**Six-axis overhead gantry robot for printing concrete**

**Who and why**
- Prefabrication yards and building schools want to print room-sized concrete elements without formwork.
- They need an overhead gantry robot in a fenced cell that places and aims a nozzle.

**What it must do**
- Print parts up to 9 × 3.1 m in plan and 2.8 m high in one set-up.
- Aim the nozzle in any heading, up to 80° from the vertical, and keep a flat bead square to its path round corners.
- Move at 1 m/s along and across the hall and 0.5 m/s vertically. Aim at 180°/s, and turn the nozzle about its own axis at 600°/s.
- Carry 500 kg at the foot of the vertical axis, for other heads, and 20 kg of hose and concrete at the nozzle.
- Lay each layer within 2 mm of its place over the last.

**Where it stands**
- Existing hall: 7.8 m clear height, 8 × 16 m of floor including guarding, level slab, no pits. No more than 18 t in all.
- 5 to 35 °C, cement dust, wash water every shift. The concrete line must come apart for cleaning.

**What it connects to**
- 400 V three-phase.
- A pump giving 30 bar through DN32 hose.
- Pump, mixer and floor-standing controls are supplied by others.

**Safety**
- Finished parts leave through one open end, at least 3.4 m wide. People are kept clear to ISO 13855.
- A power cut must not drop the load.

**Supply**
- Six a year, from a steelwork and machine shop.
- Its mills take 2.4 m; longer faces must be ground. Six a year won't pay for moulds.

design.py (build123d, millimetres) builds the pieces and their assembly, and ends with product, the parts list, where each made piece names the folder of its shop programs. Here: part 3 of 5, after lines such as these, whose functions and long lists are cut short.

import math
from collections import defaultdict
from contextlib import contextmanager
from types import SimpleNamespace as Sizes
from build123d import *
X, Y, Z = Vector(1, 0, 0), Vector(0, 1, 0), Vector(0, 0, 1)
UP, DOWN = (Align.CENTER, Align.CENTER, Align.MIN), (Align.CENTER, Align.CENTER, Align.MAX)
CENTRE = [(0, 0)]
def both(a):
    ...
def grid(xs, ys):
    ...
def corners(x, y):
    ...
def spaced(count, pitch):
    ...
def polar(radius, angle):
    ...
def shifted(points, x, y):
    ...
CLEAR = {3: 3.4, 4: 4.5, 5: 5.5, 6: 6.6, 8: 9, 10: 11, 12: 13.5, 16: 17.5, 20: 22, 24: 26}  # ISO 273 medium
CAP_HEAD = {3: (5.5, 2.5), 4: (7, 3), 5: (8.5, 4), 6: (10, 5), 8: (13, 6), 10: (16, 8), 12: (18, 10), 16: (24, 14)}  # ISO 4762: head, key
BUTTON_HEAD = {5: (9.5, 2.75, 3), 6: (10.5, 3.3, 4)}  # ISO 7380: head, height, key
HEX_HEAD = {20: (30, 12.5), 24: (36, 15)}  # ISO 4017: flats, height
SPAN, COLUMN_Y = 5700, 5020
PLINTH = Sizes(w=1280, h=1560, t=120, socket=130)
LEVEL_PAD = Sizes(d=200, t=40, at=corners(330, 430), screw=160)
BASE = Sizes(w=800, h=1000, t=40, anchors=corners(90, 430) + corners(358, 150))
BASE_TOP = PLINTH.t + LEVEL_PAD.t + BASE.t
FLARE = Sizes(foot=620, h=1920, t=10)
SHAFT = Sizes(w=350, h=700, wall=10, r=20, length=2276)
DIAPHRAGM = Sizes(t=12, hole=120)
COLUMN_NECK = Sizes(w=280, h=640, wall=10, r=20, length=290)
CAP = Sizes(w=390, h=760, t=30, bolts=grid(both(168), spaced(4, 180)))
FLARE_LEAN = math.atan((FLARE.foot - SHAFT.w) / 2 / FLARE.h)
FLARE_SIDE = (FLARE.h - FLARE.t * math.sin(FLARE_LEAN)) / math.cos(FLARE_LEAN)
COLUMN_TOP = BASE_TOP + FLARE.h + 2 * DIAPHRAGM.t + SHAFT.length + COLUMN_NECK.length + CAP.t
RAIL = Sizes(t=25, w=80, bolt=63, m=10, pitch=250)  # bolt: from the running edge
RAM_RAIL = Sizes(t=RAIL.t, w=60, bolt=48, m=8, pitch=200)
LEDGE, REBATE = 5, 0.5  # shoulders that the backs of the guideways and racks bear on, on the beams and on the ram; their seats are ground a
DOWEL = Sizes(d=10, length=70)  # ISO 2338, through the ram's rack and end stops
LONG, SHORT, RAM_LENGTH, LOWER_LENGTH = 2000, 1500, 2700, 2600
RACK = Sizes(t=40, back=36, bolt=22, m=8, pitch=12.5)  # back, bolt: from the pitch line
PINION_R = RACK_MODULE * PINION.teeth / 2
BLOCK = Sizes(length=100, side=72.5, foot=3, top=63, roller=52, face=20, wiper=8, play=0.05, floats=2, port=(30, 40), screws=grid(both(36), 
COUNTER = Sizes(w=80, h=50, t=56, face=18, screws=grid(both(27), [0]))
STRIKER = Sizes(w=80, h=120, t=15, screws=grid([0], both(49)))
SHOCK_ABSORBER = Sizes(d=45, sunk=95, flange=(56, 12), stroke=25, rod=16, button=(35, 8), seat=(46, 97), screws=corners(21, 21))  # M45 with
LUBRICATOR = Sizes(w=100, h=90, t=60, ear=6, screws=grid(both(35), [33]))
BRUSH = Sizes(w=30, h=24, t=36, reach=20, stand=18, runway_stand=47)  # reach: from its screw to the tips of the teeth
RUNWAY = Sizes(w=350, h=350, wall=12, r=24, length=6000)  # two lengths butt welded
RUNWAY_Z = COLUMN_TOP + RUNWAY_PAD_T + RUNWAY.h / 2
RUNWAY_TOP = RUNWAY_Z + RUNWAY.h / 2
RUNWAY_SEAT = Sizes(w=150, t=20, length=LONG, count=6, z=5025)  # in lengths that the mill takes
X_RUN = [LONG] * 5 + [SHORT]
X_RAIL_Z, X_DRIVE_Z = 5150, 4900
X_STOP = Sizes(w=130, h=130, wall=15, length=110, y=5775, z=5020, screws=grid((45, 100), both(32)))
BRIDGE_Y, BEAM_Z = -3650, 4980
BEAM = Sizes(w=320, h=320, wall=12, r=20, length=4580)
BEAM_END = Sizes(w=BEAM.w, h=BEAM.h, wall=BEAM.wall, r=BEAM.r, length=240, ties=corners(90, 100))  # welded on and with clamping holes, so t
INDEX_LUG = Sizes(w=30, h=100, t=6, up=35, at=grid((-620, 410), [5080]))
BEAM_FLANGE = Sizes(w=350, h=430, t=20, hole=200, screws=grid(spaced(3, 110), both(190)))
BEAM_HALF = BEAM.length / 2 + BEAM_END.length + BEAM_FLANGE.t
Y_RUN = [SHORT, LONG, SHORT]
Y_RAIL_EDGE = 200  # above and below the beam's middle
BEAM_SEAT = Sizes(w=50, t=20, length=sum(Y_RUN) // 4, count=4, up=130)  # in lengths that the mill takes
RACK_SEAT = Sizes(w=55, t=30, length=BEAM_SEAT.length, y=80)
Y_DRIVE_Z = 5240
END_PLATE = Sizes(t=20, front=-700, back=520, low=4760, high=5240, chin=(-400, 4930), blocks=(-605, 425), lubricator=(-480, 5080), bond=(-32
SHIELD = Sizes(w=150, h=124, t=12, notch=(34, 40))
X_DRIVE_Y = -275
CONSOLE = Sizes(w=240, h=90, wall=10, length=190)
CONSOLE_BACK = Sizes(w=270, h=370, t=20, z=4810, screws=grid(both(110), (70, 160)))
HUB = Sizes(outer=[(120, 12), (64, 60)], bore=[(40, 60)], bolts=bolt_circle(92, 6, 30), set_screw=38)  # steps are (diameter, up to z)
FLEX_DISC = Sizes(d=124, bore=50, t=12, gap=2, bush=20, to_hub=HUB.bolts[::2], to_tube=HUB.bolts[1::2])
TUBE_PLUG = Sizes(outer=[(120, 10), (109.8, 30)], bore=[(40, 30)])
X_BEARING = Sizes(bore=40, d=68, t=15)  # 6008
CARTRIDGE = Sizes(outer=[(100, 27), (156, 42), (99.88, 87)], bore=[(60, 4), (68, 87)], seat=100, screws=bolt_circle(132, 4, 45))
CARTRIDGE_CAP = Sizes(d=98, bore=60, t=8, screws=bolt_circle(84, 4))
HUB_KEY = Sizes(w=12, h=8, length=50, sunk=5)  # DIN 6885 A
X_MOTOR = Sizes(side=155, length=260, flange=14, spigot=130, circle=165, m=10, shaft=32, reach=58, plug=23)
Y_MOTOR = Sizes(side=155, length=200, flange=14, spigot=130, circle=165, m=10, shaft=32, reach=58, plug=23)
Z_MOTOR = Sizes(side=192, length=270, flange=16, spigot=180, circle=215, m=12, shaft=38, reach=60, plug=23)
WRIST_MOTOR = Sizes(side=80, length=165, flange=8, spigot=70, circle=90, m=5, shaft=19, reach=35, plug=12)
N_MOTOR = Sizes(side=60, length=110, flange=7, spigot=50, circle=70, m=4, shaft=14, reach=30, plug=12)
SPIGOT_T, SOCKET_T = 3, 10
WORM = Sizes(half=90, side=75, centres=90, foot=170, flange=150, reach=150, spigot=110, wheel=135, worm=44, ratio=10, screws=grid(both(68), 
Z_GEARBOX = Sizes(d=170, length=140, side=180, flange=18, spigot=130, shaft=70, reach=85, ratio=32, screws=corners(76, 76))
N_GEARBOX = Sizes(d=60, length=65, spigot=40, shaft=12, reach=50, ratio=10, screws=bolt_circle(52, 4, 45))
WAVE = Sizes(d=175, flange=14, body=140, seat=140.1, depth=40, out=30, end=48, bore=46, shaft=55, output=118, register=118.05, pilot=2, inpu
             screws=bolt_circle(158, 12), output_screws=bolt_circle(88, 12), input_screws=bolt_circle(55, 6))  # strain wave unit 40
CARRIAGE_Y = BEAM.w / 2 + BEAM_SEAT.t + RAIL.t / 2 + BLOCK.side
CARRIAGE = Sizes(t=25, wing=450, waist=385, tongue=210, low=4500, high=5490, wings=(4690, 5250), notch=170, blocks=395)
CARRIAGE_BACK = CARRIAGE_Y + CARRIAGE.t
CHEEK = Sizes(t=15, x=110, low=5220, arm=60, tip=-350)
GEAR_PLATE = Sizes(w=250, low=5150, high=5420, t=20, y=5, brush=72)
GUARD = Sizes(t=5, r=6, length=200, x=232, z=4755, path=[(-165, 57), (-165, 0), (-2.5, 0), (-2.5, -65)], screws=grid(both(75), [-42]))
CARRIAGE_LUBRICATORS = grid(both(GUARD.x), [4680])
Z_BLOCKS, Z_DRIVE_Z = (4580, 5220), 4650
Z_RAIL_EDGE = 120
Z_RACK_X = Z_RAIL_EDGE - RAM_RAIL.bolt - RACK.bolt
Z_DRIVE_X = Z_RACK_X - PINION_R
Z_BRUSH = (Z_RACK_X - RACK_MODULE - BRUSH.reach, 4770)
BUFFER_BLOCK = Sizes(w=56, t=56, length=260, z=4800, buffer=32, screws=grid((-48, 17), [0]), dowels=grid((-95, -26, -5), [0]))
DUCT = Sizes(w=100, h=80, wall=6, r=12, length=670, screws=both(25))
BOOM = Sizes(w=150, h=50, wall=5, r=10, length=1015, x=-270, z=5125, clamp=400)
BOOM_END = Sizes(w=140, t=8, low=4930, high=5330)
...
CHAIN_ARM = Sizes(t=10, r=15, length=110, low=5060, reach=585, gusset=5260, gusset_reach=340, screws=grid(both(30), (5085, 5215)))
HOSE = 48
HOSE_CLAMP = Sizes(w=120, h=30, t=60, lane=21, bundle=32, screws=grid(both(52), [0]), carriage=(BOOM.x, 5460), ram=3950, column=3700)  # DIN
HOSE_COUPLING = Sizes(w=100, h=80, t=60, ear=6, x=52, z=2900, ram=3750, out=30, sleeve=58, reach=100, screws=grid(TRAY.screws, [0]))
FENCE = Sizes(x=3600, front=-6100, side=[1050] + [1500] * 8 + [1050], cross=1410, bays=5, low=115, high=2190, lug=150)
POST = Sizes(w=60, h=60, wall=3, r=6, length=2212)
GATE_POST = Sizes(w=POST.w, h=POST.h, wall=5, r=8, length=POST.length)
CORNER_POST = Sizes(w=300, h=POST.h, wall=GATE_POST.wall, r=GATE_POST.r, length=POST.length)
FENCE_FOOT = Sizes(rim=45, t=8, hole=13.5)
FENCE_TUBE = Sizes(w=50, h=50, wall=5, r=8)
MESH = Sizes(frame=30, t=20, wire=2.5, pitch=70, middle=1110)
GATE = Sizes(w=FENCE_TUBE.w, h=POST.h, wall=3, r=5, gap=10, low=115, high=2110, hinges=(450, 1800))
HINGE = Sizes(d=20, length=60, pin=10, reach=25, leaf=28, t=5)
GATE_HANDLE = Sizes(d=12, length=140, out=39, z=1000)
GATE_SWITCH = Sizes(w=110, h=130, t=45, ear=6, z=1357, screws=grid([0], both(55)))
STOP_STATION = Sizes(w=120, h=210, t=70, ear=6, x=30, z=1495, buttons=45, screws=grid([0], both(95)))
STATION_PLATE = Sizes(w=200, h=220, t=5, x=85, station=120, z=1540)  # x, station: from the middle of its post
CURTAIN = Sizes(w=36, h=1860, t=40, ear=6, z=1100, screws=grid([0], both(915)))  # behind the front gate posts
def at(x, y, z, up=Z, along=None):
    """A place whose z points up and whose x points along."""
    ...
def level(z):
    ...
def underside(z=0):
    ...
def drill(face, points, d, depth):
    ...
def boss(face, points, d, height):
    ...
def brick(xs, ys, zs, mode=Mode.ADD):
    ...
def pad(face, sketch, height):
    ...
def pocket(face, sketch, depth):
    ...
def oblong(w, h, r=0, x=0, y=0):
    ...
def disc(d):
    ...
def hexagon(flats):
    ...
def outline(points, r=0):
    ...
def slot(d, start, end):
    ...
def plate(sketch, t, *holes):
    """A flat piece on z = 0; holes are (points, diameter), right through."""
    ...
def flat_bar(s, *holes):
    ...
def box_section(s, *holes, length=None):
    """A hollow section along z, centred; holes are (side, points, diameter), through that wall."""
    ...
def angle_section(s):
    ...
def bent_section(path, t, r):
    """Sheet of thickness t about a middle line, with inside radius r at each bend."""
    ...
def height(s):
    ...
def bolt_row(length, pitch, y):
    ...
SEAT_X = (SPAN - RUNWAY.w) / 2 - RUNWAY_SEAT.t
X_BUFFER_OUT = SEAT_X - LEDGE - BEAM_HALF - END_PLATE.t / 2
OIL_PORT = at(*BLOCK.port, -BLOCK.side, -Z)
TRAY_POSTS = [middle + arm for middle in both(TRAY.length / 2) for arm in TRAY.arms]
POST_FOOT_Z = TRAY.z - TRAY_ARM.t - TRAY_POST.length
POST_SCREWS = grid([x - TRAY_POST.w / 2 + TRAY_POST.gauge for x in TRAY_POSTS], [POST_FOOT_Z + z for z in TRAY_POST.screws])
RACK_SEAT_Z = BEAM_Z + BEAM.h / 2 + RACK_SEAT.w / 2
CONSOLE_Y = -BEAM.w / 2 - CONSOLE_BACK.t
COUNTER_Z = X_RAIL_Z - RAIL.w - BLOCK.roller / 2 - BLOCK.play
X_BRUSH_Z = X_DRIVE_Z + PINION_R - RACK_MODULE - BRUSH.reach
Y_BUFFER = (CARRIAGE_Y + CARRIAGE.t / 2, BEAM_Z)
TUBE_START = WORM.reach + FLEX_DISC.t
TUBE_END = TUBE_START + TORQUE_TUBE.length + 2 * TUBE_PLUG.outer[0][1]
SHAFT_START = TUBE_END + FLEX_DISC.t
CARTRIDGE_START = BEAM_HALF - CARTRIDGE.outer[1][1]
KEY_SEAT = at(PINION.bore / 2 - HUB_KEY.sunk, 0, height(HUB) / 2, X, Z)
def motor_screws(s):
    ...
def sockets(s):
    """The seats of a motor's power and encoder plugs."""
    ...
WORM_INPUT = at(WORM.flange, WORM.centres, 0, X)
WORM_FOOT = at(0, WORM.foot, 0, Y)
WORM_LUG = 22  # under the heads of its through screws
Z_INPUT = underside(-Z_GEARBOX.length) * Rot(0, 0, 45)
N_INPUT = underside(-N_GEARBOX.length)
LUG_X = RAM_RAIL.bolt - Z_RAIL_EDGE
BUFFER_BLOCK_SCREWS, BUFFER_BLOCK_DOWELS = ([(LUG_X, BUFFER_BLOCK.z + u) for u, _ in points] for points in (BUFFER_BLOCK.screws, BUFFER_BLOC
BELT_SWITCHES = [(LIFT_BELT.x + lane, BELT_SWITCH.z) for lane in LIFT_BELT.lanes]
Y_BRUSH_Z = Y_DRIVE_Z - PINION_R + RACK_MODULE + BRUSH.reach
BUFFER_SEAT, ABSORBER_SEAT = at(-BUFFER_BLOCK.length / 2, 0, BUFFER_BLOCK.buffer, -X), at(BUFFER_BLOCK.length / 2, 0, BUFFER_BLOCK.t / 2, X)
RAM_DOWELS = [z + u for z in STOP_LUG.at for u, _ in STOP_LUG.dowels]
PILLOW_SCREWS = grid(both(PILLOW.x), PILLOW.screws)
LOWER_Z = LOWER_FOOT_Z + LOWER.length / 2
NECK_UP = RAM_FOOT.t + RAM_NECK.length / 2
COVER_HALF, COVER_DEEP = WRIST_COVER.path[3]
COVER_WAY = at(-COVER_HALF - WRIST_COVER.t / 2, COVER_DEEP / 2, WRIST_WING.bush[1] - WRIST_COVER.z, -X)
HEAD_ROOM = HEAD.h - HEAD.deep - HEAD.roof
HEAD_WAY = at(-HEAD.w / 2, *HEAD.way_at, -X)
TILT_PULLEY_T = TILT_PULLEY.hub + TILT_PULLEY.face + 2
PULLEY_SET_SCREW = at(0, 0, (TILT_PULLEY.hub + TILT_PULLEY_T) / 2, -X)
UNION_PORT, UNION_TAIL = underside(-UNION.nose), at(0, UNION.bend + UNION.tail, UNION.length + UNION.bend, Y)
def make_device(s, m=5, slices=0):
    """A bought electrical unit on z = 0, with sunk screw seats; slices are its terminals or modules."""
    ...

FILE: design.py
# ======== Trays and chains

def make_chain_tray():
    with BuildPart() as tray:
        pad(level(-TRAY.length / 2), bent_section(TRAY.path, TRAY.t, TRAY.r), TRAY.length)
        drill(at(0, 0, 0, -Y), grid(TRAY.screws, TRAY.arms), CLEAR[6], TRAY.t)
        drill(at(CHAIN.w, 0, ANCHOR.at, X, -Z), ANCHOR.screws, CLEAR[6], 2 * CHAIN.w)
        for middle, length in TRAY.windows:
            pocket(at(0, 0, middle, -Y), oblong(TRAY.way, length, 10), TRAY.t)
    return tray.part


TROUGH_WALL = X_CHAIN.w / 2 + TROUGH.play
TROUGH.path = [(TROUGH.slit / 2, TROUGH.t / 2), (TROUGH_WALL + TROUGH.t / 2, TROUGH.t / 2), (TROUGH_WALL + TROUGH.t / 2, TROUGH.h - TROUGH.t / 2), (TROUGH_WALL + TROUGH.lip, TROUGH.h - TROUGH.t / 2)]
GLIDE_LEVEL = TROUGH.t + X_CHAIN.h
GLIDE_FACE = GLIDE_BAR.length - 2 * GLIDE_BAR.h * math.tan(math.radians(GLIDE_BAR.ramp))
TROUGH_SLOTS = [Vector(TROUGH_WALL, GLIDE_LEVEL - GLIDE_BAR.gauge, z) for z in spaced(TROUGH.length // TROUGH.bar_pitch, TROUGH.bar_pitch)]


def make_trough_side(deburred=True):
    """Half the floor and one wall of the X chain's guide trough; the wall is as high as the two runs that lie on each other."""
    s = TROUGH
    ends = [z - math.copysign(s.length / 2, z) for z, _ in TROUGH_SPLICE.screws]
    with BuildPart() as side:
        pad(level(-s.length / 2), bent_section(s.path, s.t, s.r), s.length)
        drill(at(0, 0, 0, -Y), grid(TRAY.screws[1:], TRAY.arms), CLEAR[6], s.t)
        for middle in TROUGH_SLOTS:
            pocket(at(*middle, -X, Z), oblong(s.slot, CLEAR[6], s.slot_r), s.t)
        drill(at(TROUGH_WALL + TROUGH_SPLICE.out, s.h, 0, Y), grid([0], ends), CLEAR[6], s.t)
        if deburred:
            rim = [side.faces().sort_by(axis)[k] for axis in (Axis.X, Axis.Z) for k in (0, -1)]
            holes = [wire for face in side.faces() for wire in face.inner_wires()]
            chamfer([edge for cut in rim + holes for edge in cut.edges()], s.deburr)
    return side.part


def make_trough_splice():
    """Under the lips of two lengths of the trough, so that their walls stay flush."""
    return flat_bar(TROUGH_SPLICE, (TROUGH_SPLICE.screws, 6))


def make_glide_bar():
    """Behind the fixed end, its leg on y = 0 carries the upper run level with the back of the lower one; each end is a ramp."""
    s, end = GLIDE_BAR, GLIDE_BAR.length / 2
    with BuildPart() as bar:
        pad(level(-end), angle_section(s), s.length)
        for way in both(1):
            pocket(at(s.w, 0, 0, X), outline([(0, way * end), (s.h, way * end), (0, way * GLIDE_FACE / 2)]), s.w)
        drill(at(0, s.gauge, 0, -X, Z), grid(s.screws, [0]), 6, s.wall)
    return bar.part


def make_tray_arm():
    return flat_bar(TRAY_ARM, (shifted(grid(TRAY.screws, [0]), TRAY_ARM.off, 0), 6))


POST_BOND = at(TRAY_POST.gauge, 0, TRAY_POST.bond, -Y)


def make_tray_post():
    with BuildPart() as post:
        pad(level(0), angle_section(TRAY_POST), TRAY_POST.length)
        drill(at(0, TRAY_POST.gauge, 0, -X, Z), grid(TRAY_POST.screws, [0]), CLEAR[8], TRAY_POST.wall)
        drill(POST_BOND, CENTRE, 6, TRAY_POST.wall)
    return post.part


def make_post_washer():
    return plate(disc(POST_WASHER.d), POST_WASHER.t, (CENTRE, POST_WASHER.bore))


def make_chain_anchor():
    """One on each wall of the tray; the studs of the chain's first link drop into their slots."""
    s = ANCHOR
    with BuildPart() as anchor:
        add(plate(oblong(s.w, s.h, 5, y=s.lift + s.h / 2), s.t, (s.screws, 6)))
        pocket(level(s.t), slot(s.stud, (0, TRAY.t + Y_CHAIN.h / 2), (0, 2 * s.h)), s.t / 2)
    return anchor.part


def end_bracket(s, chain, y, z):
    """Its cheeks take the studs of a chain's last link, which pivots at y, z."""
    inside = chain.w / 2 + 0.1
    with BuildPart() as anchor:
        brick(both(inside), both(s.length / 2), (0, s.t))
        for side in both(1):
            brick((side * inside, side * (inside + s.cheek)), (y - s.length / 2, s.length / 2), (0, z + chain.h / 2))
        drill(at(chain.w, y, z, X), CENTRE, ANCHOR.stud, 2 * chain.w)
        drill(level(s.t), s.screws, CLEAR[6], s.t)
    return anchor.part


def make_ram_anchor():
    return end_bracket(RAM_ANCHOR, Z_CHAIN, 0, BOOM_END_Y - chain_pins(Z_CHAIN)[-1][1] - RAM_BACK)


def make_bridge_anchor():
    return end_bracket(BRIDGE_ANCHOR, X_CHAIN, BRIDGE_ANCHOR.stud, OVER_TROUGH - CHAIN_ARM.low - ARM_H)


def chain_pins(s):
    """The link pins from the fixed end, round the bend, to the moving end at x = 0; y counts from the tray's floor."""
    r, bend_x = s.pitch / 2 / math.sin(math.pi / 2 / s.bend), -s.upper * s.pitch
    lower = [(bend_x + k * s.pitch, 0) for k in range(s.lower, 0, -1)]
    bend = shifted([polar(r, -90 - 180 * k / s.bend) for k in range(s.bend)], bend_x, r)
    upper = [(bend_x + k * s.pitch, 2 * r - s.droop * (1 - math.cos(math.pi * k / s.upper)) / 2) for k in range(s.upper + 1)]
    return shifted(lower + bend + upper, 0, s.h / 2)


def chain_seat(s):
    """Height of the underside of the moving end above the tray's floor."""
    return round(chain_pins(s)[-1][1] - s.h / 2 - 2)


def make_chain(s, x, y, shoe=0):
    """An energy chain, with a screwed bracket at the end that lies at x, y, and glide shoes of that width inside its bend. It unrolls between the bracket and the anchor of its other end."""
    c, pins = CHAIN, [Vector(p) for p in chain_pins(s)]
    links = [Location((a + b) / 2, math.degrees(math.atan2((b - a).Y, (b - a).X))) for a, b in zip(pins, pins[1:])]
    with BuildPart() as chain:
        brick((x + 15, x + c.end), (y, y + 6), (0, s.w / 2))
        brick((x + 15, x + c.end), (y, y + s.h), (s.w / 2 - c.side, s.w / 2))
        drill(at(x, y, 0, -Y), s.screws, CLEAR[6], 6)
        with BuildSketch(Plane.XY.offset(s.w / 2 - c.side)):
            with Locations(*links):
                RectangleRounded(s.pitch - 0.35 * s.h, s.h, 4)
        extrude(amount=c.side)
        boss(level(s.w / 2 - c.side + 1), [(p.X, p.Y) for p in pins], s.h - 6, c.side - 3)
        with BuildSketch():
            with Locations(*[link * Pos(0, bar) for link in links for bar in both(s.h / 2 - c.lift - c.bar / 2)]):
                Rectangle(s.pitch / 4, c.bar)
        extrude(amount=s.w / 2 - c.side)
        mirror(about=Plane.XY)
        if shoe:
            with BuildSketch(Plane.XY.offset(s.w / 2 - shoe), Plane.XY.offset(c.side - s.w / 2)):
                with Locations(*[link * Pos(0, (c.lift - s.h) / 2) for link in links]):
                    Trapezoid(0.7 * s.pitch, c.lift, 30, rotation=180)
            extrude(amount=shoe - c.side)
    return chain.part

TRAY_FLOOR, TROUGH_FLOOR = TRAY.z + TRAY.t, RUNWAY_TOP + TRAY_ARM.t + TROUGH.t
DUCT_TOP = CARRIAGE.high + DUCT.h
BOOM_END_Y, RAM_BACK = CARRIAGE_BACK + BOOM.length, RAM_Y + LOWER.h / 2
BRACKET_H = TRAY_FLOOR + chain_seat(Y_CHAIN) - DUCT_TOP
CHAIN_BRACKET.path = [(CHAIN_BRACKET.flange[k], z) for k, z in ((1, 3), (0, 3), (0, BRACKET_H - 3), (1, BRACKET_H - 3))]
ARM_H = TROUGH_FLOOR + chain_seat(X_CHAIN) - BRIDGE_ANCHOR.t - CHAIN_ARM.low
CHAIN_ARM.path = shifted([(0, CHAIN_ARM.t / 2), (0, ARM_H), (CHAIN_ARM.reach, ARM_H)], -CHAIN_ARM.t / 2, -CHAIN_ARM.t / 2)


def make_chain_bracket():
    b = CHAIN_BRACKET
    with BuildPart() as bracket:
        pad(level(-b.length / 2), bent_section(b.path, b.t, b.r), b.length)
        drill(at(0, 0, 0, -Y), grid([0], b.screws), CLEAR[6], b.t)
        drill(at(0, BRACKET_H - b.t, 0, -Y), grid([0], b.screws), 15, b.t)  # for the key
        drill(at(0, BRACKET_H - b.t, Y_CHAIN.end - b.x, -Y), [(v, u) for u, v in Y_CHAIN.screws], 6, b.t)
    return bracket.part


def make_chain_arm():
    a = CHAIN_ARM
    with BuildPart() as arm:
        pad(level(-a.length / 2), bent_section(a.path, a.t, a.r), a.length)
        drill(at(-a.t, -a.low, 0, -X, Z), a.screws, CLEAR[8], a.t)
        drill(at(TROUGH_X - BEAM_HALF, ARM_H, 0, Y), BRIDGE_ANCHOR.screws, 6, a.t)
    return arm.part


def make_arm_gusset():
    a, top, tip = CHAIN_ARM, ARM_H - CHAIN_ARM.t, CHAIN_ARM.gusset_reach
    return plate(outline([(0, a.gusset - a.low), (30, a.gusset - a.low), (tip, top - 30), (tip, top), (30, top), (0, top - 30)], 3), a.t / 2)


def make_grommet(hole, grip, places, bores):
    with BuildPart() as grommet:
        Cylinder(hole / 2, grip, align=DOWN)
        boss(level(0), CENTRE, hole + 6, 2)
        boss(underside(-grip), CENTRE, hole + 2, 2)
        for place, d in zip(places, bores):
            drill(level(2), [place], d, grip + 4)
    return grommet.part


def make_hose_clamp():
    c = HOSE_CLAMP
    with BuildPart() as clamp:
        add(plate(oblong(c.w, c.h, 4), c.t, (c.screws, CLEAR[6])))
        for x, d in ((c.lane, HOSE), (-c.lane, c.bundle)):
            drill(at(x, c.h / 2, c.t / 2, Y), CENTRE, d, c.h)
    return clamp.part


def make_hose_coupling():
    """Straight through, with a cam lock at each end: the line comes apart here, and each length is cleaned with a sponge ball."""
    c = HOSE_COUPLING
    with BuildPart() as coupling:
        add(make_device(c, 6))
        boss(at(0, -c.reach, c.out, Y), CENTRE, c.sleeve, 2 * c.reach)
        for end in both(1):
            brick(both(c.sleeve / 2 + 8), (end * (c.h / 2 + 8), end * c.reach), (c.out - 5, c.out + 5))  # cam levers
        drill(at(0, c.reach, c.out, Y), CENTRE, PASSAGE, 2 * c.reach)
    return coupling.part


# ======== Fence

WIDE_BAY, NARROW_BAY, CROSS_BAY = (pitch - POST.w for pitch in (max(FENCE.side), min(FENCE.side), FENCE.cross))
GATE_BAY = CROSS_BAY - 2 * (GATE.gap + FENCE_TUBE.w)
GATE_STILE = GATE.high - GATE.low + FENCE_TUBE.h
POST_Z = FENCE_FOOT.t + POST.length / 2


def make_fence_post():
    return box_section(POST)


def make_gate_post():
    return box_section(GATE_POST, (-Y, shifted(GATE_SWITCH.screws, 0, GATE_SWITCH.z - POST_Z), 5), (Y, shifted(CURTAIN.screws, 0, CURTAIN.z - POST_Z), 5))


def make_corner_post():
    return box_section(CORNER_POST, (-Y, shifted(STOP_STATION.screws, STOP_STATION.x, STOP_STATION.z - POST_Z), 5))


def make_station_plate():
    s = STATION_PLATE
    return plate(oblong(s.w, s.h, 8, x=s.x), s.t, (shifted(STOP_STATION.screws, s.station, 0), 5))


def fence_foot(post):
    f = FENCE_FOOT
    return plate(oblong(post.w + 2 * f.rim, post.h + 2 * f.rim, 8), f.t, (corners((post.w + f.rim) / 2, (post.h + f.rim) / 2), f.hole))


def make_post_foot():
    return fence_foot(POST)


def make_corner_foot():
    return fence_foot(CORNER_POST)


def fence_rail(length):
    return box_section(FENCE_TUBE, (X, grid([0], both(length / 2 - FENCE.lug)), 5), length=length)


def make_wide_rail():
    return fence_rail(WIDE_BAY)


def make_narrow_rail():
    return fence_rail(NARROW_BAY)


def make_cross_rail():
    return fence_rail(CROSS_BAY)


def make_gate_rail():
    return fence_rail(GATE_BAY)


def make_gate_stile():
    return box_section(GATE, length=GATE_STILE)


def make_mesh_panel(bay, rails=FENCE):
    """A framed panel of diagonal wires, centred, with four lugs that lie on the rails above and below it."""
    m, w, h = MESH, bay - 12, rails.high - rails.low - FENCE_TUBE.h - 12
    half_w, half_h = (w - m.frame) / 2, (h - m.frame) / 2
    with BuildPart() as panel:
        with BuildSketch():
            Rectangle(w, h)
            Rectangle(w - 2 * m.frame, h - 2 * m.frame, mode=Mode.SUBTRACT)
            with Locations((0, m.middle - (rails.high + rails.low) / 2)):
                Rectangle(w, m.frame)
        extrude(amount=m.t / 2, both=True)
        wires = []
        for rise in spaced(int(2 * (half_w + half_h - m.frame) / m.pitch), m.pitch):
            start, end = max(-half_w, -half_h - rise), min(half_w, half_h - rise)
            for side in both(1):
                lay = Plane((side * start, start + rise, side * 0.1), (side, 1, 0), (0, 0, side))
                wires.append(Solid.make_box((end - start) * math.sqrt(2), m.wire, m.wire / 2, lay))
        add(wires)
        for x in both(bay / 2 - FENCE.lug):
            for side in both(1):
                brick((x - 12, x + 12), (side * (h / 2 - 4), side * h / 2), (0, FENCE_TUBE.w / 2))
                brick((x - 12, x + 12), (side * (h / 2 - 4), side * (h / 2 + 43)), (FENCE_TUBE.w / 2, FENCE_TUBE.w / 2 + 4))
        drill(level(FENCE_TUBE.w / 2 + 4), corners(bay / 2 - FENCE.lug, (rails.high - rails.low) / 2), CLEAR[6], 4)
    return panel.part


def make_hinge_pin():
    h = HINGE
    with BuildPart() as half:
        Cylinder(h.d / 2, h.length, align=DOWN)
        brick((-h.leaf - h.d / 2, -2), (-h.d / 2 - 2, h.t - h.d / 2), (-h.length, 0))
        Cylinder(h.pin / 2, h.reach, align=UP)
    return half.part


def make_hinge_socket():
    h = HINGE
    with BuildPart() as half:
        Cylinder(h.d / 2, h.length, align=UP)
        brick((2, h.leaf + h.d / 2), (-h.d / 2 - 2, h.t - h.d / 2), (1, h.length))
        drill(underside(), CENTRE, h.pin + 0.2, h.reach + 2)
    return half.part


def make_gate_handle():
    s = GATE_HANDLE
    with BuildPart() as handle:
        with BuildLine(Plane.XZ):
            FilletPolyline((-s.length / 2, 0), (-s.length / 2, s.out), (s.length / 2, s.out), (s.length / 2, 0), radius=1.5 * s.d)
        sweep(Pos(-s.length / 2, 0) * disc(s.d))
    return handle.part


# ======== Screws

def make_nut(d, flats, tall):
    return plate(hexagon(flats), tall, (CENTRE, d))


def make_cap_screw(d, length):
    head, socket = CAP_HEAD[d]
    with BuildPart() as screw:
        Cylinder(head / 2, d, align=UP)
        Cylinder(d / 2, length, align=DOWN)
        pocket(level(d), hexagon(socket), 0.55 * d)
    return screw.part


def make_button_screw(d, length):
    head, tall, socket = BUTTON_HEAD[d]
    with BuildPart() as screw:
        Cone(head / 2, 0.3 * head, tall, align=UP)
        Cylinder(d / 2, length, align=DOWN)
        pocket(level(tall), hexagon(socket), 0.6 * tall)
    return screw.part


def make_hex_bolt(d, length):
    flats, tall = HEX_HEAD[d]
    with BuildPart() as bolt:
        pad(level(0), hexagon(flats), tall)
        Cylinder(d / 2, length, align=DOWN)
    return bolt.part


def make_set_screw(d, length):
    with BuildPart() as screw:
        Cylinder(d / 2, length, align=DOWN)
        pocket(level(0), hexagon(d / 2), d / 2)
    return screw.part


# ======== The order of assembly: each call places copies, and notes their body, their joins and the way they come in

PLACES, BODIES, JOINS, ORDER, AXES, LEADS = defaultdict(list), defaultdict(list), [], [], {}, {}
NOW = Sizes(body="frame", steps=ORDER)
BRIDGE = Pos(0, BRIDGE_Y, 0)
WRIST = BRIDGE * Pos(0, RAM_Y, RAM_FLANGE_Z)
YOKE = WRIST * level(-TILT_DROP) * Rot(0, 0, SWIVEL_POSE)
NOZZLE_UNIT = YOKE * Rot(0, TILT_POSE, 0)
UNION_SEAT = YOKE * at(0, HEAD.w / 2 + ARM.t + ARM_COVER.seat + STAY.spacer + STAY.t, 0, Y, -X)
CABINET_BACK = BRIDGE * at(CABINET.x, CABINET.y, BEAM_Z, -Y)


def numbers(vector):
    return [round(v, 6) for v in vector]


def point(place, x=0, y=0, z=0):
    return (place * Pos(x, y, z)).position


def heading(place, way=Z):
    return point(place, *way) - point(place)


def new_copy(piece, place, body=None):
    PLACES[piece].append(place)
    BODIES[body or NOW.body].append(name := f"{piece}-{len(PLACES[piece])}")
    return name


def put(piece, place, way=Z, travel=100, body=None, then=(), **joins):
    """One copy, which comes from way in its own axes, and by the further moves then; weld=[copies] and the like join it."""
    name = new_copy(piece, place, body)
    if then:
        NOW.steps.append({"put": [name], "path": [numbers(move) for move in (heading(place, way) * travel, *then)]})
    else:
        NOW.steps.append({"put": [name], "in_place": way} if isinstance(way, str) else {"put": [name], "from": numbers(heading(place, way)), "travel": travel})
    JOINS.extend([name, other, kind] for kind, others in joins.items() for other in others)
    return name


def put_unit(place, way, travel, *parts):
    """The parts of one bought unit, each (piece, body, degrees that it is turned)."""
    names = [new_copy(piece, place * Rot(0, 0, turned_by), body) for piece, body, turned_by in parts]
    NOW.steps.append({"put": names, "from": numbers(heading(place, way)), "travel": travel})
    return names


def screws(size, face, points, kind="Cap screw", body=None, travel=0):
    names = [new_copy(f"{kind} {size}", face * Pos(*p), body) for p in points]
    NOW.steps.append({"put": names, "from": numbers(heading(face)), "travel": travel or int(size.split("x")[1]) + 2})


def nuts(m, face, points):
    screws(f"M{m}", face, points, "Nut", travel=2 * m)


def from_behind(face, points):
    return face * underside(), [(x, -y) for x, y in points]


@contextmanager
def aside(name, way, travel, body=None):
    """What is built aside, and then brought in as one from way."""
    before = NOW.body, NOW.steps
    NOW.body, NOW.steps = body or NOW.body, []
    yield
    before[1].extend([{"group": name, "steps": NOW.steps}, {"put": [f"@{name}"], "from": numbers(way), "travel": travel}])
    NOW.body, NOW.steps = before


def bearing(number, place, way, inner, outer):
    """inner, outer: the bodies of its rings."""
    return put_unit(place, way, 100, (f"Bearing {number} inner ring", inner, 0), (f"Bearing {number} outer ring", outer, 0))


def press(piece, *others):
    JOINS.extend([piece, other, "press"] for other in others)


def clamp_hub(shaft, hub):
    JOINS.append([shaft, hub, "press"])  # the gearbox's own keyed clamping hub


def motor(piece, s, place, rotor, screw_length, turned_by=0, screw_travel=0):
    AXES[rotor] = place
    _, shaft = put_unit(place, -Z, s.reach + 10, (piece, None, turned_by), (f"{piece} rotor", rotor, 0))
    screws(f"M{s.m}x{screw_length}", place * underside(-s.flange), motor_screws(s), travel=screw_travel)
    return shaft, place * Rot(0, 0, turned_by)


def plugs(axis, s, case, turned_by=0):
    seats = [case * seat * Rot(0, 0, turned_by) for seat in sockets(s)]
    for seat in seats:
        put(f"Motor plug M{s.plug}", seat, travel=SOCKET_T + 1)
    LEADS[axis] = [seat * at(1.6 * s.plug, 0, SOCKET_T + s.plug / 2, X) for seat in seats]


def wave_unit(place, output, generator, pose):
    put_unit(place, Z, 60, ("Strain wave housing", None, 0), ("Strain wave output", output, -pose), ("Wave generator", generator, 0))
    screws("M6x25", place * level(WAVE.flange), WAVE.screws)


def run_of(kind, place, lengths):
    """Guideways or racks end to end, centred on place."""
    size, s = {"Guideway": ("M10x30", RAIL), "Rack": ("M8x45", RACK)}[kind]
    for k, length in enumerate(lengths):
        put(f"{kind} {length}", place * Pos(sum(lengths[:k]) + (length - sum(lengths)) / 2, 0, 0))
    screws(size, place * level(s.t - s.m - 1), bolt_row(sum(lengths), RAIL.pitch, -s.bolt))


def roller_block(place, plate_t, piece="Roller block"):
    put(piece, place, Y)
    screws(f"M10x{plate_t + 20}", place * level(BLOCK.side + plate_t), BLOCK.screws)


def rack_brush(place):
    put("Rack brush", place)
    screws("M6x70", place * level(BRUSH.stand + BRUSH.t), CENTRE)


def hose_clamp(seat, travel=100):
    put("Hose clamp", seat, travel=travel)
    screws("M6x70", seat * level(HOSE_CLAMP.t), HOSE_CLAMP.screws, travel=travel)


def striker(edge):
    put("Striker", edge, travel=30)
    screws("M8x25", edge * level(STRIKER.t), STRIKER.screws)


def device(piece, s, place, size):
    put(piece, place, travel=s.t)
    screws(size, place * level(s.ear), s.screws)


def earth_point(place):
    put("Earth lug", place, travel=20)
    put("Earth stud", place * level(EARTH_LUG_T), travel=20)


def sensor_board(place):
    for p in BOARD.screws:
        put("Board spacer", place * Pos(*p), travel=20)
    put("Sensor board", place * level(BOARD.spacer), travel=20)
    screws("M3x14", place * level(BOARD.spacer + BOARD.t), BOARD.screws)


def erect_column(name, spot):
    put("Plinth", spot)
    for p in LEVEL_PAD.at:
        put("Levelling pad", spot * Pos(*p, PLINTH.t))
    with aside(name, Z, 200):
        base = put("Base plate", spot * level(BASE_TOP - BASE.t))
        faces = [put("Flare face", spot * Rot(0, 0, turn_by) * at(0, FLARE.t - SHAFT.h / 2, BASE_TOP, -Y), weld=[base]) for turn_by in (0, 180)]
        rise = FLARE.h - FLARE_SIDE * math.cos(FLARE_LEAN) / 2
        leaning = at(FLARE.foot / 2 - rise * math.tan(FLARE_LEAN), 0, BASE_TOP + rise, -Vector(math.cos(FLARE_LEAN), 0, math.sin(FLARE_LEAN)))
        below = faces + [put("Flare side", spot * Rot(0, 0, turn_by) * leaning, -Z, weld=faces) for turn_by in (0, 180)]
        z = BASE_TOP + FLARE.h
        for piece, tall, origin in (("Diaphragm", DIAPHRAGM.t, 0), ("Column shaft", SHAFT.length, 0.5), ("Diaphragm", DIAPHRAGM.t, 0), ("Column neck", COLUMN_NECK.length, 0.5), ("Column cap", CAP.t, 0)):
            below = [put(piece, spot * level(z + origin * tall), weld=below)]
            z += tall
    nuts(24, spot * level(BASE_TOP), LEVEL_PAD.at)
    screws(f"M24x{LEVEL_PAD.screw}", spot * level(PLINTH.t + LEVEL_PAD.t + LEVEL_PAD.screw), LEVEL_PAD.at, "Hex bolt")
    screws("M24x160", spot * level(BASE_TOP), BASE.anchors, "Hex bolt")


def erect_runway(name, side, trough):
    middle = side * Pos(SPAN / 2, 0, 0)
    with aside(name, Z, 200):
        tubes = []
        for end in both(1):
            tubes.append(tube := put("Runway tube", middle * at(0, end * RUNWAY.length / 2, RUNWAY_Z, Y, -X), weld=tubes[:1]))
            put("Runway cap", middle * at(0, end * RUNWAY.length, RUNWAY_Z, Y * end), weld=[tube])
            put("Runway pad", middle * Pos(0, end * COLUMN_Y, COLUMN_TOP), -Z, weld=[tube])
        for k, y in enumerate(spaced(RUNWAY_SEAT.count, RUNWAY_SEAT.length), 1):
            put("Runway seat" if 1 < k < RUNWAY_SEAT.count else "Stop seat", side * at(SEAT_X + RUNWAY_SEAT.t, y, RUNWAY_SEAT.z, -X, -Y), weld=[tubes[y > 0]])
        if trough:
            guide_trough(tubes)
        run_of("Guideway", side * at(SEAT_X, 0, X_RAIL_Z, -X, -Y), X_RUN)
        run_of("Rack", side * at(SEAT_X, 0, X_DRIVE_Z + PINION_R, -X, Y), X_RUN if trough else X_RUN[::-1])
        for end in both(1):
            stop = side * at(SEAT_X - LEDGE, end * X_STOP.y, X_STOP.z, Z * end, Y * end)
            with aside(f"{name} stop {end:+}", heading(stop, Y), 200):
                angle = put("End stop", stop, Y)
                put("Stop gusset", stop * level(-X_STOP.wall / 2), weld=[angle])
            screws("M12x30", stop * at(0, X_STOP.wall, 0, Y), X_STOP.screws)
            put("Buffer", stop * at(0, X_BUFFER_OUT, 0, -X), travel=20)
    for y in both(COLUMN_Y):
        screws("M20x50", middle * Pos(0, y, 0) * underside(COLUMN_TOP - CAP.t), CAP.bolts, "Hex bolt")


def guide_trough(tubes):
    """The X chain's upper run glides on its lower run as far as the fixed end, and on the two bars from there on."""
    arms, base = [middle + arm for middle in TROUGH_LENGTHS for arm in TRAY.arms], Pos(TROUGH_X, 0, RUNWAY_TOP + TRAY_ARM.t)
    for y in arms:
        put("Tray arm", Pos(TROUGH_X - TRAY_ARM.off, y, RUNWAY_TOP), weld=[tubes[y > 0]])
    for side, y in grid(both(1), TROUGH_LENGTHS):
        put("Trough side", base * at(0, y, 0, Y * -side, X * side), Y, 50)
    arms.remove(X_CHAIN.fixed + CHAIN.screw)  # this one takes the screws of the chain's bracket
    screws("M6x10", base * level(TROUGH.t), grid(TRAY.screws, arms), "Thread-locked screw")
    for side in both(1):
        for y in TROUGH_LENGTHS[1:]:
            joint = base * at(side * (TROUGH_WALL + TROUGH_SPLICE.out), y - TROUGH.length / 2, TROUGH.h, Z, Y)
            put("Trough splice", joint * level(-TROUGH.t - TROUGH_SPLICE.t), -Z, 30)
            screws("M6x10", joint, TROUGH_SPLICE.screws, "Thread-locked screw")
        bar = base * at(side * TROUGH_WALL, GLIDE_BAR.y, GLIDE_LEVEL, Y * -side, X * -side)
        put("Glide bar", bar, -Y, 150)
        screws("M6x10", bar * at(-TROUGH.t, GLIDE_BAR.gauge, 0, -X, Z), grid(GLIDE_BAR.screws, [0]), "Thread-locked screw")


def chain_tray(place, arms=TRAY.arms):
    put("Chain tray", place, Y, 50)
    screws("M6x10", place * at(0, TRAY.t, 0, Y, -X), grid(TRAY.screws, arms), "Button screw")


def chain_anchors(tray):
    for side in both(1):
        inside = tray * at(side * (TRAY.path[-1][0] - TRAY.t / 2), 0, ANCHOR.at, X * -side, Z * side)
        put("Chain anchor", inside, Y)
        screws("M6x10", *from_behind(inside * level(-TRAY.t), ANCHOR.screws), "Button screw")


def build_bridge():
    with aside("bridge", Z, 500):
        beam = put("Bridge beam", BRIDGE * at(0, 0, BEAM_Z, X))
        for side in both(1):
            end = put("Beam end", BRIDGE * at(side * (BEAM.length + BEAM_END.length) / 2, 0, BEAM_Z, X), Z * side, weld=[beam])
            put("Beam flange", BRIDGE * at(side * (BEAM_HALF - BEAM_FLANGE.t), 0, BEAM_Z, X * side), weld=[end])
        for x in spaced(BEAM_SEAT.count, BEAM_SEAT.length):
            for side in both(1):
                put("Beam seat", BRIDGE * at(x, BEAM.w / 2, BEAM_Z + side * BEAM_SEAT.up, Y, X * -side), weld=[beam])
            put("Rack seat", BRIDGE * at(x, RACK_SEAT.y + RACK_SEAT.t, RACK_SEAT_Z, -Y), Y, weld=[beam])
        for x, y in CABINET.screws:
            put("Cabinet post", CABINET_BACK * at(x, y - CABINET_POST.t / 2, -CABINET_POST.length / 2, Y, Z), X, weld=[beam])
        for side in both(1):
            run_of("Guideway", BRIDGE * at(0, BEAM.w / 2 + BEAM_SEAT.t, BEAM_Z + side * Y_RAIL_EDGE, Y, X * -side), Y_RUN)
        run_of("Rack", BRIDGE * at(0, RACK_SEAT.y, Y_DRIVE_Z - PINION_R, -Y), Y_RUN)
        for k, x in enumerate(TRAY_POSTS, 1):
            with aside(f"tray bracket {k}", -Y, 100):
                post = put("Tray post", BRIDGE * at(x - TRAY_POST.w / 2, -BEAM.w / 2, POST_FOOT_Z, Z, -Y))
                put("Tray arm", BRIDGE * at(x, TRAY.y + TRAY_ARM.off, TRAY.z - TRAY_ARM.t, Z, -Y), weld=[post])
        front = BRIDGE * at(0, -BEAM.w / 2, 0, -Y)
        for p in POST_SCREWS:
            put("Post washer", front * Pos(*p, TRAY_POST.wall), travel=50)
        screws("M8x20", front * level(TRAY_POST.wall + POST_WASHER.t), POST_SCREWS)
        for p in INDEX_LUG.at:
            put("Index lug", front * Pos(*p), travel=50)
        screws("M8x16", front * level(INDEX_LUG.t), INDEX_LUG.at)
        for side, hand, block in ((-1, "left", "Floating block"), (1, "right", "Roller block")):
            outer = side * (BEAM_HALF + END_PLATE.t)
            with aside(f"{hand} end carriage", X * side, 200):
                end = put("End plate", BRIDGE * at(min(outer, side * BEAM_HALF), 0, BEAM_Z, X))
                for y in (END_PLATE.front + SHIELD.t, END_PLATE.back - SHIELD.t):
                    put("Block shield", BRIDGE * at(outer, y + side * SHIELD.t / 2, END_PLATE.high - SHIELD.h, Y * -side, X * side), X, weld=[end])
                for y in END_PLATE.blocks:
                    roller_block(BRIDGE * at(outer + side * BLOCK.side, y, X_RAIL_Z, X * -side, Y * -side), END_PLATE.t, block)
                put("Buffer", BRIDGE * at(side * BEAM_HALF, *Y_BUFFER, X * -side), travel=20)
                device("Lubricator", LUBRICATOR, BRIDGE * at(side * BEAM_HALF, *END_PLATE.lubricator, X * -side, Y * -side), "M6x20")
            screws("M16x40", BRIDGE * at(outer, 0, BEAM_Z, X * side), BEAM_FLANGE.screws)
        earth_point(BRIDGE * at(-BEAM_HALF, *END_PLATE.bond, X))
        earth_point(PLACES["Tray post"][0] * POST_BOND)
    for side in both(1):
        for y in END_PLATE.blocks:
            roller = BRIDGE * at(side * (BEAM_HALF + END_PLATE.t), y, COUNTER_Z, X * side)
            put("Counter roller", roller, X * math.copysign(1, y), 150, then=[X * -side * 400])
            screws("M10x40", roller * underside(-END_PLATE.t), COUNTER.screws, travel=300)
        brush = BRIDGE * at(side * (BEAM_HALF + END_PLATE.t), END_PLATE.brush, X_BRUSH_Z, X * side, Y * side)
        put("Runway brush", brush, -Y, 250)
        screws("M6x35", brush * underside(-END_PLATE.t), CENTRE)
        for way, y in ((-Y, END_PLATE.front), (Y, END_PLATE.back)):
            striker(BRIDGE * at(side * (BEAM_HALF + END_PLATE.t / 2), y, X_STOP.z, way))


def coupling_hub(place, way):
    put("Coupling hub", place, way, 70, "X shaft")
    screws("M8x12", place * at(KEY_SEAT.position.X + HUB_KEY.h + 12, 0, HUB.set_screw, X), CENTRE, "Set screw", "X shaft")


def build_bridge_drive():
    seat = BRIDGE * at(0, -BEAM.w / 2, CONSOLE_BACK.z, -Y)
    with aside("console", -Y, 100):
        back = put("Console back", seat)
        put("Console", BRIDGE * at(0, CONSOLE_Y, X_DRIVE_Z - WORM.foot, -Y, -X), weld=[back])
    screws("M12x35", seat * level(CONSOLE_BACK.t), CONSOLE_BACK.screws)
    gearbox = AXES["X shaft"] = BRIDGE * at(0, X_DRIVE_Y, X_DRIVE_Z, X, -Y)
    put_unit(gearbox, X, 250, ("X gearbox", None, 0), ("X worm", "X rotor", 0), ("X worm wheel", "X shaft", -90))
    screws("M10x30", gearbox * WORM_FOOT * level(CONSOLE.wall), WORM.feet)
    shaft, case = motor("X motor", X_MOTOR, gearbox * WORM_INPUT * underside(), "X rotor", 30, 90)
    clamp_hub(shaft, "X worm-1")
    plugs("X", X_MOTOR, case, 180)
    for side, hand in ((-1, "left"), (1, "right")):
        axis = BRIDGE * at(0, X_DRIVE_Y, X_DRIVE_Z, X * side, Z)
        cartridge, lip = axis * level(CARTRIDGE_START), CARTRIDGE.bore[0][1]
        hubs = axis * level(SHAFT_START), axis * underside(WORM.reach)
        with aside(f"{hand} pinion cartridge", X * -side, 120):
            housing = put("Pinion housing", cartridge)
            rings = [bearing(6008, cartridge * level(lip), Z, "X shaft", None)]
            put("Bearing sleeve", cartridge * level(lip + X_BEARING.t))
            rings.append(bearing(6008, cartridge * level(height(CARTRIDGE) - X_BEARING.t), Z, "X shaft", None))
            press(housing, *[outer for _, outer in rings])
            put("Bearing cap", cartridge * level(height(CARTRIDGE)))
            screws("M6x20", cartridge * level(height(CARTRIDGE) + CARTRIDGE_CAP.t), CARTRIDGE_CAP.screws)
            put("Shaft pinion", hubs[0], travel=180, body="X shaft", press=[inner for inner, _ in rings])
            put("Hub collar", hubs[0] * level(height(HUB)), -Z, body="X shaft")
            put("Hub key", hubs[0] * KEY_SEAT, body="X shaft")
            coupling_hub(hubs[0], -Z)
        screws("M10x35", cartridge * underside(CARTRIDGE.outer[0][1]), CARTRIDGE.screws)
        coupling_hub(hubs[1], -Z)
        with aside(f"{hand} torque tube", -Y, 200, "X shaft"):
            tube = put("Torque tube", axis * level(TUBE_START + TUBE_PLUG.outer[0][1]))
            for end in (level(TUBE_START), underside(TUBE_END)):
                put("Tube plug", axis * end, -Z, weld=[tube])
        for hub in hubs:
            put("Flexible disc", hub * level(-FLEX_DISC.t), -X, 150, "X shaft")
            for bolt, points, z in (("Cap screw M8x20", FLEX_DISC.to_hub, HUB.outer[0][1]), ("Cap screw M8x25", FLEX_DISC.to_tube, -FLEX_DISC.gap)):
                for up, across in points:
                    put(bolt, hub * Pos(up, across, z), Z, 42, "X shaft", [Z * math.copysign(60, up + 1), -Y * 250])

def build_carriage():
    front = BRIDGE * at(0, CARRIAGE_Y, 0, -Y)

    def travel_blocks(side):
        for x in both(CARRIAGE.blocks):
            roller_block(BRIDGE * at(x, CARRIAGE_Y - BLOCK.side, BEAM_Z + side * Y_RAIL_EDGE, Y, X * -side), CARRIAGE.t)

    with aside("carriage", Z, 40):
        back = put("Carriage plate", BRIDGE * at(0, CARRIAGE_BACK, BEAM_Z, -Y))
        cheeks = [put("Carriage cheek", BRIDGE * at(x - CHEEK.t / 2, 0, BEAM_Z, X), -X, weld=[back]) for x in both(CHEEK.x)]
        put("Gearbox plate", BRIDGE * at(0, GEAR_PLATE.y, Y_DRIVE_Z, Y, -X), -Z, weld=cheeks)
        boom = put("Chain boom", BRIDGE * at(BOOM.x, CARRIAGE_BACK + BOOM.length / 2, BOOM.z, Y, -X), weld=[back])
        put("Boom end", BRIDGE * at(0, BOOM_END_Y + BOOM_END.t, BEAM_Z, -Y), -Z, weld=[boom])
        travel_blocks(1)
        rack_brush(BRIDGE * at(GEAR_PLATE.brush, GEAR_PLATE.y + GEAR_PLATE.t, Y_BRUSH_Z, Y))
        rack_brush(BRIDGE * at(Z_BRUSH[0], CARRIAGE_BACK, Z_BRUSH[1], Y, Z))
        for side in both(1):
            striker(BRIDGE * at(side * CARRIAGE.waist, *Y_BUFFER, X * side))
        for side, z in grid(both(1), Z_BLOCKS):
            roller_block(BRIDGE * at(side * Z_RAIL_EDGE, CARRIAGE_BACK + BLOCK.side, z, -Y, Z * -side), CARRIAGE.t)
        block = BRIDGE * at(LUG_X, CARRIAGE_BACK, BUFFER_BLOCK.z, Y, Z)
        with aside("ram stop", Y, 100):
            stop = put("Buffer block", block)
            put_unit(block * ABSORBER_SEAT, Z, SHOCK_ABSORBER.sunk + 5, ("Shock absorber", None, 0), ("Absorber plunger", None, 0))
            screws("M6x20", block * ABSORBER_SEAT * level(SHOCK_ABSORBER.flange[1]), SHOCK_ABSORBER.screws)
        screws("M12x40", front, BUFFER_BLOCK_SCREWS)
        for p in BUFFER_BLOCK_DOWELS:
            put("Dowel", front * Pos(*p, -DOWEL.length), press=[stop])
        put("Ram buffer", block * BUFFER_SEAT, travel=20)
        for p in BELT_SWITCHES:
            put("Belt switch", front * Pos(*p))
    travel_blocks(-1)
    for x in both(GUARD.x):
        guard = BRIDGE * at(x, CARRIAGE_Y, GUARD.z, X)
        put("Rail guard", guard, -X, then=[-Z * 400])
        screws("M8x20", front * Pos(x, GUARD.z, GUARD.t), GUARD.screws)
    for p in CARRIAGE_LUBRICATORS:
        device("Lubricator", LUBRICATOR, front * Pos(*p, GUARD.t), "M6x25")
    gearbox = AXES["Y pinion"] = BRIDGE * at(0, GEAR_PLATE.y - WORM.side, Y_DRIVE_Z, Y, -X)
    with aside("Y drive", -Y, 100):
        *_, wheel = put_unit(gearbox, Z, 100, ("Y gearbox", None, 0), ("Y worm", "Y rotor", 0), ("Y worm wheel", "Y pinion", -90))
        put("Pinion", gearbox * level(WORM.reach - RACK.t) * Rot(0, 0, -90), body="Y pinion", press=[wheel])
    screws("M10x40", *from_behind(gearbox * level(WORM.side - WORM_LUG), WORM.screws), travel=200)
    shaft, case = motor("Y motor", Y_MOTOR, gearbox * WORM_INPUT * underside(), "Y rotor", 30, -90)
    clamp_hub(shaft, "Y worm-1")
    plugs("Y", Y_MOTOR, case)


def pulley_head(body, end, take_up):
    seat = end * Pos(LIFT_BELT.x, 0, UPPER_END.t)
    axis = AXES[body] = seat * at(0, 0, PILLOW.axle + take_up, X)
    halves = axis, axis * underside()
    with aside(body, heading(end), 150):
        pulley = put("Lift pulley", axis * level(-height(PULLEY) / 2), body=body)
        rings = [bearing(6305, half * level(height(PULLEY) / 2 - PULLEY_BEARING.t), Z, None, body) for half in halves]
        press(pulley, *[outer for _, outer in rings])
        put("Pulley axle", axis * level(-height(AXLE) / 2), travel=170, press=[inner for inner, _ in rings])
        for half in halves:
            put("Axle ring", half * level(height(PULLEY) / 2))
        for side in both(1):
            put("Pulley pillow", seat * at(side * PILLOW.x - PILLOW.t / 2, 0, 0, X), Z * side)
        screws("M10x50", seat * level(PILLOW.top), grid(both(PILLOW.x), [0]))
    screws("M8x30", seat * level(PILLOW.foot), PILLOW_SCREWS)


def build_telescope():
    upper, row = BRIDGE * Pos(0, UPPER_Y, UPPER.z), bolt_row(RAM_LENGTH, RAM_RAIL.pitch, -RAM_RAIL.bolt)
    top, bottom = upper * level(UPPER.length / 2), upper * underside(-UPPER.length / 2)
    sunk, seat = level(RAM_RAIL.t - RAM_RAIL.m - 1), REBATE - UPPER.h / 2
    dowel_end = REBATE - RAM_RAIL.t - UPPER.wall
    with aside("upper stage", -Z, 2000, "upper stage"):  # from below, as the roof leaves no room above
        tube = put("Upper stage", upper)
        for end in (top, bottom):
            put("Stage end", end, weld=[tube])
        for side, z in grid(both(1), EAR.blocks):
            put("Ear", upper * at(side * UPPER.w / 2, UPPER.h / 2, z - UPPER.z, -Y, X * side), X, weld=[tube])
        left, right = (upper * at(side * Z_RAIL_EDGE, seat, 0, -Y, Z * -side) for side in both(1))
        put("Ram guideway", left)
        screws("M8x25", left * sunk, [p for p in row if all(abs(p[0] - z) > STOP_LUG.length / 2 for z in STOP_LUG.at)])
        put("Ram guideway", right)
        rack = upper * at(Z_RACK_X, seat - RAM_RAIL.t, 0, -Y, Z)
        put("Ram rack", rack)
        screws("M8x65", rack * level(RACK.t - RACK.m - 1), bolt_row(RAM_LENGTH, RAM_RAIL.pitch, -RACK.bolt))
        for x in RAM_DOWELS:
            put("Dowel", rack * Pos(x, -RACK.bolt, dowel_end), press=[tube])
        for side, z in grid(both(1), EAR.blocks):
            roller_block(block := upper * at(side * LOWER_RAIL_EDGE, UPPER.h / 2 + BLOCK.side, z - UPPER.z, -Y, Z * -side), EAR.t)
            if z == max(EAR.blocks):
                put("Oil cartridge", block * OIL_PORT, travel=20)
        pulley_head("top pulley", top, 0)
        pulley_head("bottom pulley", bottom, TAKE_UP)
    for z in STOP_LUG.at:
        lug = upper * at(LUG_X, seat - RAM_RAIL.t, z, -Y, Z)
        put("Stop lug", lug, body="upper stage")
        screws("M8x80", lug * level(STOP_LUG.t - STOP_LUG.sunk), STOP_LUG.screws, body="upper stage")
        for p in STOP_LUG.dowels:
            put("Dowel", lug * Pos(*p, dowel_end), body="upper stage", press=[tube])
    with aside("lower stage", -Z, 2200, "lower stage"):
        below = []
        for piece, z in (("Ram foot", 0), ("Ram neck", NECK_UP), ("Neck cap", RAM_FOOT.t + RAM_NECK.length), ("Lower stage", LOWER_Z - RAM_FLANGE_Z)):
            below = [put(piece, WRIST * level(z), weld=below)]
        for p in FLANGE_DOWEL.at:
            put("Flange dowel", WRIST * Pos(*p, RAM_FOOT.t - FLANGE_DOWEL.length), -Z, 30, press=["Ram foot-1"])
        for side in both(1):
            rail = BRIDGE * at(side * LOWER_RAIL_EDGE, RAM_Y - LOWER.h / 2 + REBATE, LOWER_RAIL_Z, -Y, Z * -side)
            put("Lower guideway", rail)
            screws("M8x30", rail * sunk, row)
    hang_belts(upper)
    gearbox = AXES["Z pinion"] = BRIDGE * at(Z_DRIVE_X, CARRIAGE_Y, Z_DRIVE_Z, Y)
    with aside("Z drive", -Y, 100):
        *_, carrier = put_unit(gearbox, Z, 100, ("Z gearbox", None, 0), ("Z sun gear", "Z rotor", 0), ("Z planet carrier", "Z pinion", 0))
        put("Lift pinion", gearbox * level(Z_GEARBOX.reach - RACK.t), body="Z pinion", press=[carrier])
    screws("M12x40", gearbox * underside(-Z_GEARBOX.flange), Z_GEARBOX.screws, travel=450)
    shaft, case = motor("Z motor", Z_MOTOR, gearbox * Z_INPUT * underside(), "Z rotor", 35, screw_travel=400)
    clamp_hub(shaft, "Z sun gear-1")
    plugs("Z", Z_MOTOR, case)


def hang_belts(upper):
    """Both belts are cut to the same number of teeth. They run whole through the carriage's clamp, and each end has a clamp of its own on the lower stage."""
    pads = [("carriage", BRIDGE * at(LIFT_BELT.x, CARRIAGE_BACK, BELT_PAD.carriage, Y, Z), -X, CARRIAGE.t, 0, "M10x45", "M8x80")]
    pads += [("lower stage", BRIDGE * at(LIFT_BELT.x, RAM_Y - LOWER.h / 2, z, -Y, Z), X, LOWER.wall, LOWER.wall, "M10x30", "M8x90") for z in BELT_PAD.ram]
    for body, place, *_ in pads:
        way, then = (-X, [-Y * 300]) if body == "carriage" else (Y, [])
        put("Belt clamp", place * level(BELT_PAD.t + LIFT_BELT.t), way, 250, body, then)
    for lane in LIFT_BELT.lanes:
        put("Lift belt", upper * at(LIFT_BELT.x + lane, 0, -TAKE_UP / 2, X, Z), "threaded", body="upper stage")
    for body, place, way, through, under_heads, fixing, clamping in pads:
        put("Belt pad", place, way, 500, body)
        screws(fixing, place * underside(-through), BELT_PAD.screws, body=body)
        screws(clamping, place * underside(-under_heads), BELT_CLAMP.screws, body=body)


def build_swivel():
    ring = WRIST * level(-SWIVEL_PLATE.t - SWIVEL_RING.outer[0][1])
    with aside("swivel drive", -Z, 200):
        put("Swivel ring", ring)
        wave_unit(ring * underside(), "yoke", "C rotor", SWIVEL_POSE)
        hub = ring * level(WAVE.end - INPUT_HUB.outer[0][1])
        put("Input hub", hub, body="C rotor")
        screws("M4x12", hub * level(INPUT_HUB.outer[1][1]), WAVE.input_screws, body="C rotor")
        put("Swivel plate", WRIST * level(-SWIVEL_PLATE.t))
        screws("M10x35", WRIST, SWIVEL_PLATE.screws)
        _, case = motor("Wrist motor", WRIST_MOTOR, WRIST * underside(), "C rotor", 20)
        plugs("C", WRIST_MOTOR, case)
    screws("M10x30", WRIST * underside(-SWIVEL_PLATE.t), RAM_FOOT.screws)
    behind = RAM_NECK.h / 2 + WRIST_PLATE.t
    sheet, back = WRIST * at(0, behind, 0, -Y), WRIST * at(0, behind, 0, Y, -X)
    with aside("wrist plate", Y, 100):
        wing = put("Wrist wing", sheet, -X, weld=[put("Wrist plate", sheet)])
    screws("M8x16", back, WRIST_PLATE.screws)
    put("Cable bush", sheet * Pos(*WRIST_WING.bush, WRIST_PLATE.t), travel=20, snap=[wing])
    for p in WRIST_PLATE.ways:
        put("Neck grommet", back * Pos(*p), travel=30, snap=["Ram neck-1"])
    device("Terminal rail", TERMINALS, back * Pos(*WRIST_PLATE.terminals), "M5x10")
    sensor_board(back * Pos(*WRIST_PLATE.board))
    put("Cover gasket", back * Pos(0, WRIST_COVER.z, (GASKET.fitted - GASKET.t) / 2))
    hood = WRIST * Pos(0, behind + GASKET.fitted, WRIST_COVER.z)
    with aside("wrist housing", Y, 120):
        cover = put("Wrist cover", hood)
        put("Cover floor", hood * level(-WRIST_COVER.length / 2), -Z, weld=[cover])
        put("Cover roof", hood * level(WRIST_COVER.length / 2 - WRIST_COVER.roof), weld=[cover])
        for x in WRIST_COVER.glands:
            put("Cable gland", hood * Pos(x, COVER_DEEP / 2, WRIST_COVER.length / 2), travel=20)
        put("Cover grommet", hood * COVER_WAY, travel=20, snap=[cover])
    screws("M5x10", back * Pos(0, WRIST_COVER.z, GASKET.fitted + WRIST_COVER.t), WRIST_COVER.screws, "Button screw")


def build_yoke():
    head, arm = YOKE * level(HEAD_FOOT), YOKE * at(0, HEAD.w / 2, 0, Y, -X)
    put("Yoke head", head, -Z)
    put("Head grommet", head * HEAD_WAY, travel=40, snap=["Yoke head-1"])
    screws("M6x25", head * underside(HEAD_ROOM), WAVE.output_screws)
    with aside("tilt arm", heading(arm), 150):
        put("Yoke arm", arm)
        wave_unit(arm * underside(ARM.deep), "tool", "B input", TILT_POSE)
    screws("M10x80", arm * level(ARM.t), ARM.screws)
    seat = arm * Pos(0, ARM.motor, ARM.t)
    with aside("tilt motor", heading(arm), 200):
        put("Motor plate", seat)
        _, case = motor("Wrist motor", WRIST_MOTOR, seat, "B rotor", 16, -90)
    screws("M6x16", seat * level(MOTOR_PLATE.t), MOTOR_PLATE.screws)
    plugs("B", WRIST_MOTOR, case, 45)
    wheels = AXES["B input"] = arm * level(ARM.deep + WAVE.end)
    put("Motor pulley", wheels * Pos(0, ARM.motor, 0), body="B rotor")
    screws("M4x10", wheels * Pos(0, ARM.motor, 0) * PULLEY_SET_SCREW * level(WRIST_MOTOR.shaft / 2 + 10), CENTRE, "Set screw", "B rotor", 100)
    put("Reducer pulley", wheels, body="B input")
    screws("M4x30", wheels * level(TILT_PULLEY_T), WAVE.input_screws, body="B input")
    put("Tilt belt", wheels * at(0, ARM.motor / 2, (TILT_PULLEY.hub + TILT_PULLEY_T) / 2, Z, Y), "wound")  # endless, and slipped on together with the motor pulley
    put("Arm cover", arm * level(ARM.t))
    screws("M5x20", arm * level(ARM.t + ARM_COVER.seat), ARM.cover[:2])
    put("Head lid", head * level(-HEAD_LID_T), -Z, 20)
    screws("M5x12", *from_behind(head * level(-HEAD_LID_T), HEAD.lid), "Button screw")


def build_feed():
    """The concrete comes in through the hollow tilt axis, so that tilting doesn't bend the hose. The one screwed joint is locked by a nut, metal to metal."""
    mouth, stay = UNION_SEAT * UNION_PORT, UNION_SEAT * level(-STAY.t)
    put("Pipe nut", mouth, -Z, 60)
    for p in STAY.screws:
        put("Cover sleeve", stay * Pos(*p, -STAY.spacer - ARM_COVER.seat), travel=60, body="yoke")
        put("Stay spacer", stay * Pos(*p, -STAY.spacer), travel=60, body="yoke")
    with aside("rotary union", heading(stay), 60, "yoke"):
        put_unit(UNION_SEAT, Z, 60, ("Union housing", None, 0), ("Union rotor", "tool", 0))
        put("Pipe gasket", mouth * level(-PORT.engaged - (GASKET.fitted + GASKET.t) / 2), travel=30, body="tool")
        put("Union stay", stay, -Z)
        screws("M5x12", stay * underside(), UNION.screws, "Button screw")
    screws("M5x100", UNION_SEAT, STAY.screws, body="yoke")


def build_spindle(tool):
    seat = tool * level(TOOL_FOOT + NOSE.pilot)
    nose = put("Spindle nose", seat * level(-height(NOSE)))
    rings = [bearing(6009, seat * level(NOSE.bore[0][1] - height(NOSE)), Z, "spindle", None)]
    spacers = seat * level(-N_BEARING.t - height(OUTER_SPACER))
    put("Outer spacer", spacers)
    put("Inner spacer", spacers, body="spindle")
    rings.append(bearing(6009, seat * level(-N_BEARING.t), Z, "spindle", None))
    press(nose, *[outer for _, outer in rings])
    put("Spindle", tool * level(SPINDLE.z), -Z, 140, "spindle", press=[inner for inner, _ in rings])
    put("Lock nut", seat, body="spindle")
    put("Tool floor", tool * level(TOOL_FOOT))
    screws("M5x25", tool * level(TOOL_FOOT + PLUG_PLATE.t), NOSE.screws)
    gear = tool * level(N_GEARS.z - N_WHEEL.outer[0][1])
    put("Spindle gear", gear, body="spindle")
    for side in (-X, -Y):
        screws("M6x10", gear * at(*(side * (SPINDLE.outer[4][0] / 2 + 10) + Z * N_WHEEL.set_screw), side), CENTRE, "Set screw", "spindle")
    for p in PILLAR.at:
        put("Deck pillar", tool * Pos(*p, DECK.z - PILLAR.outer[1][1]))


def build_nozzle_drive(tool, bell):
    put("Tool deck", tool * level(DECK.z))
    pipe = put("Feed pipe", bell, -Z, 300)
    for piece, z in (("Rotary seal", SEAL.t + LANTERN.t), ("Lantern ring", SEAL.t), ("Rotary seal", 0), ("Seal plate", -SEAL_PLATE.t)):
        put(piece, bell * level(z), -Z, 30)
    screws("M4x35", tool * level(DECK.z + DECK.t), FEED_PIPE.screws)
    put("Pipe ring", bell * level(sum(FEED_PIPE.groove[1:]) / 2), travel=20, snap=[pipe])
    gearbox = AXES["N pinion"] = tool * Pos(N_CENTRES, 0, 0) * underside(DECK.z + DECK.t)
    half_tooth = 180 / N_GEARS.pinion
    put_unit(gearbox, -Z, 200, ("N gearbox", None, 0), ("N sun gear", "N rotor", 0), ("N planet carrier", "N pinion", -half_tooth))
    screws("M5x20", gearbox * level(DECK.t), N_GEARBOX.screws)
    pinion = tool * Pos(N_CENTRES, 0, 0) * underside(N_GEARS.z + height(N_PINION)) * Rot(0, 0, -half_tooth)
    put("Nozzle pinion", pinion, body="N pinion")
    screws("M4x5", pinion * at(-N_GEARBOX.shaft / 2 - 5, 0, N_PINION.set_screw, -X), CENTRE, "Set screw", "N pinion")
    shaft, case = motor("N motor", N_MOTOR, gearbox * N_INPUT * underside(), "N rotor", 16)
    clamp_hub(shaft, "N sun gear-1")
    plugs("N", N_MOTOR, case, 180)
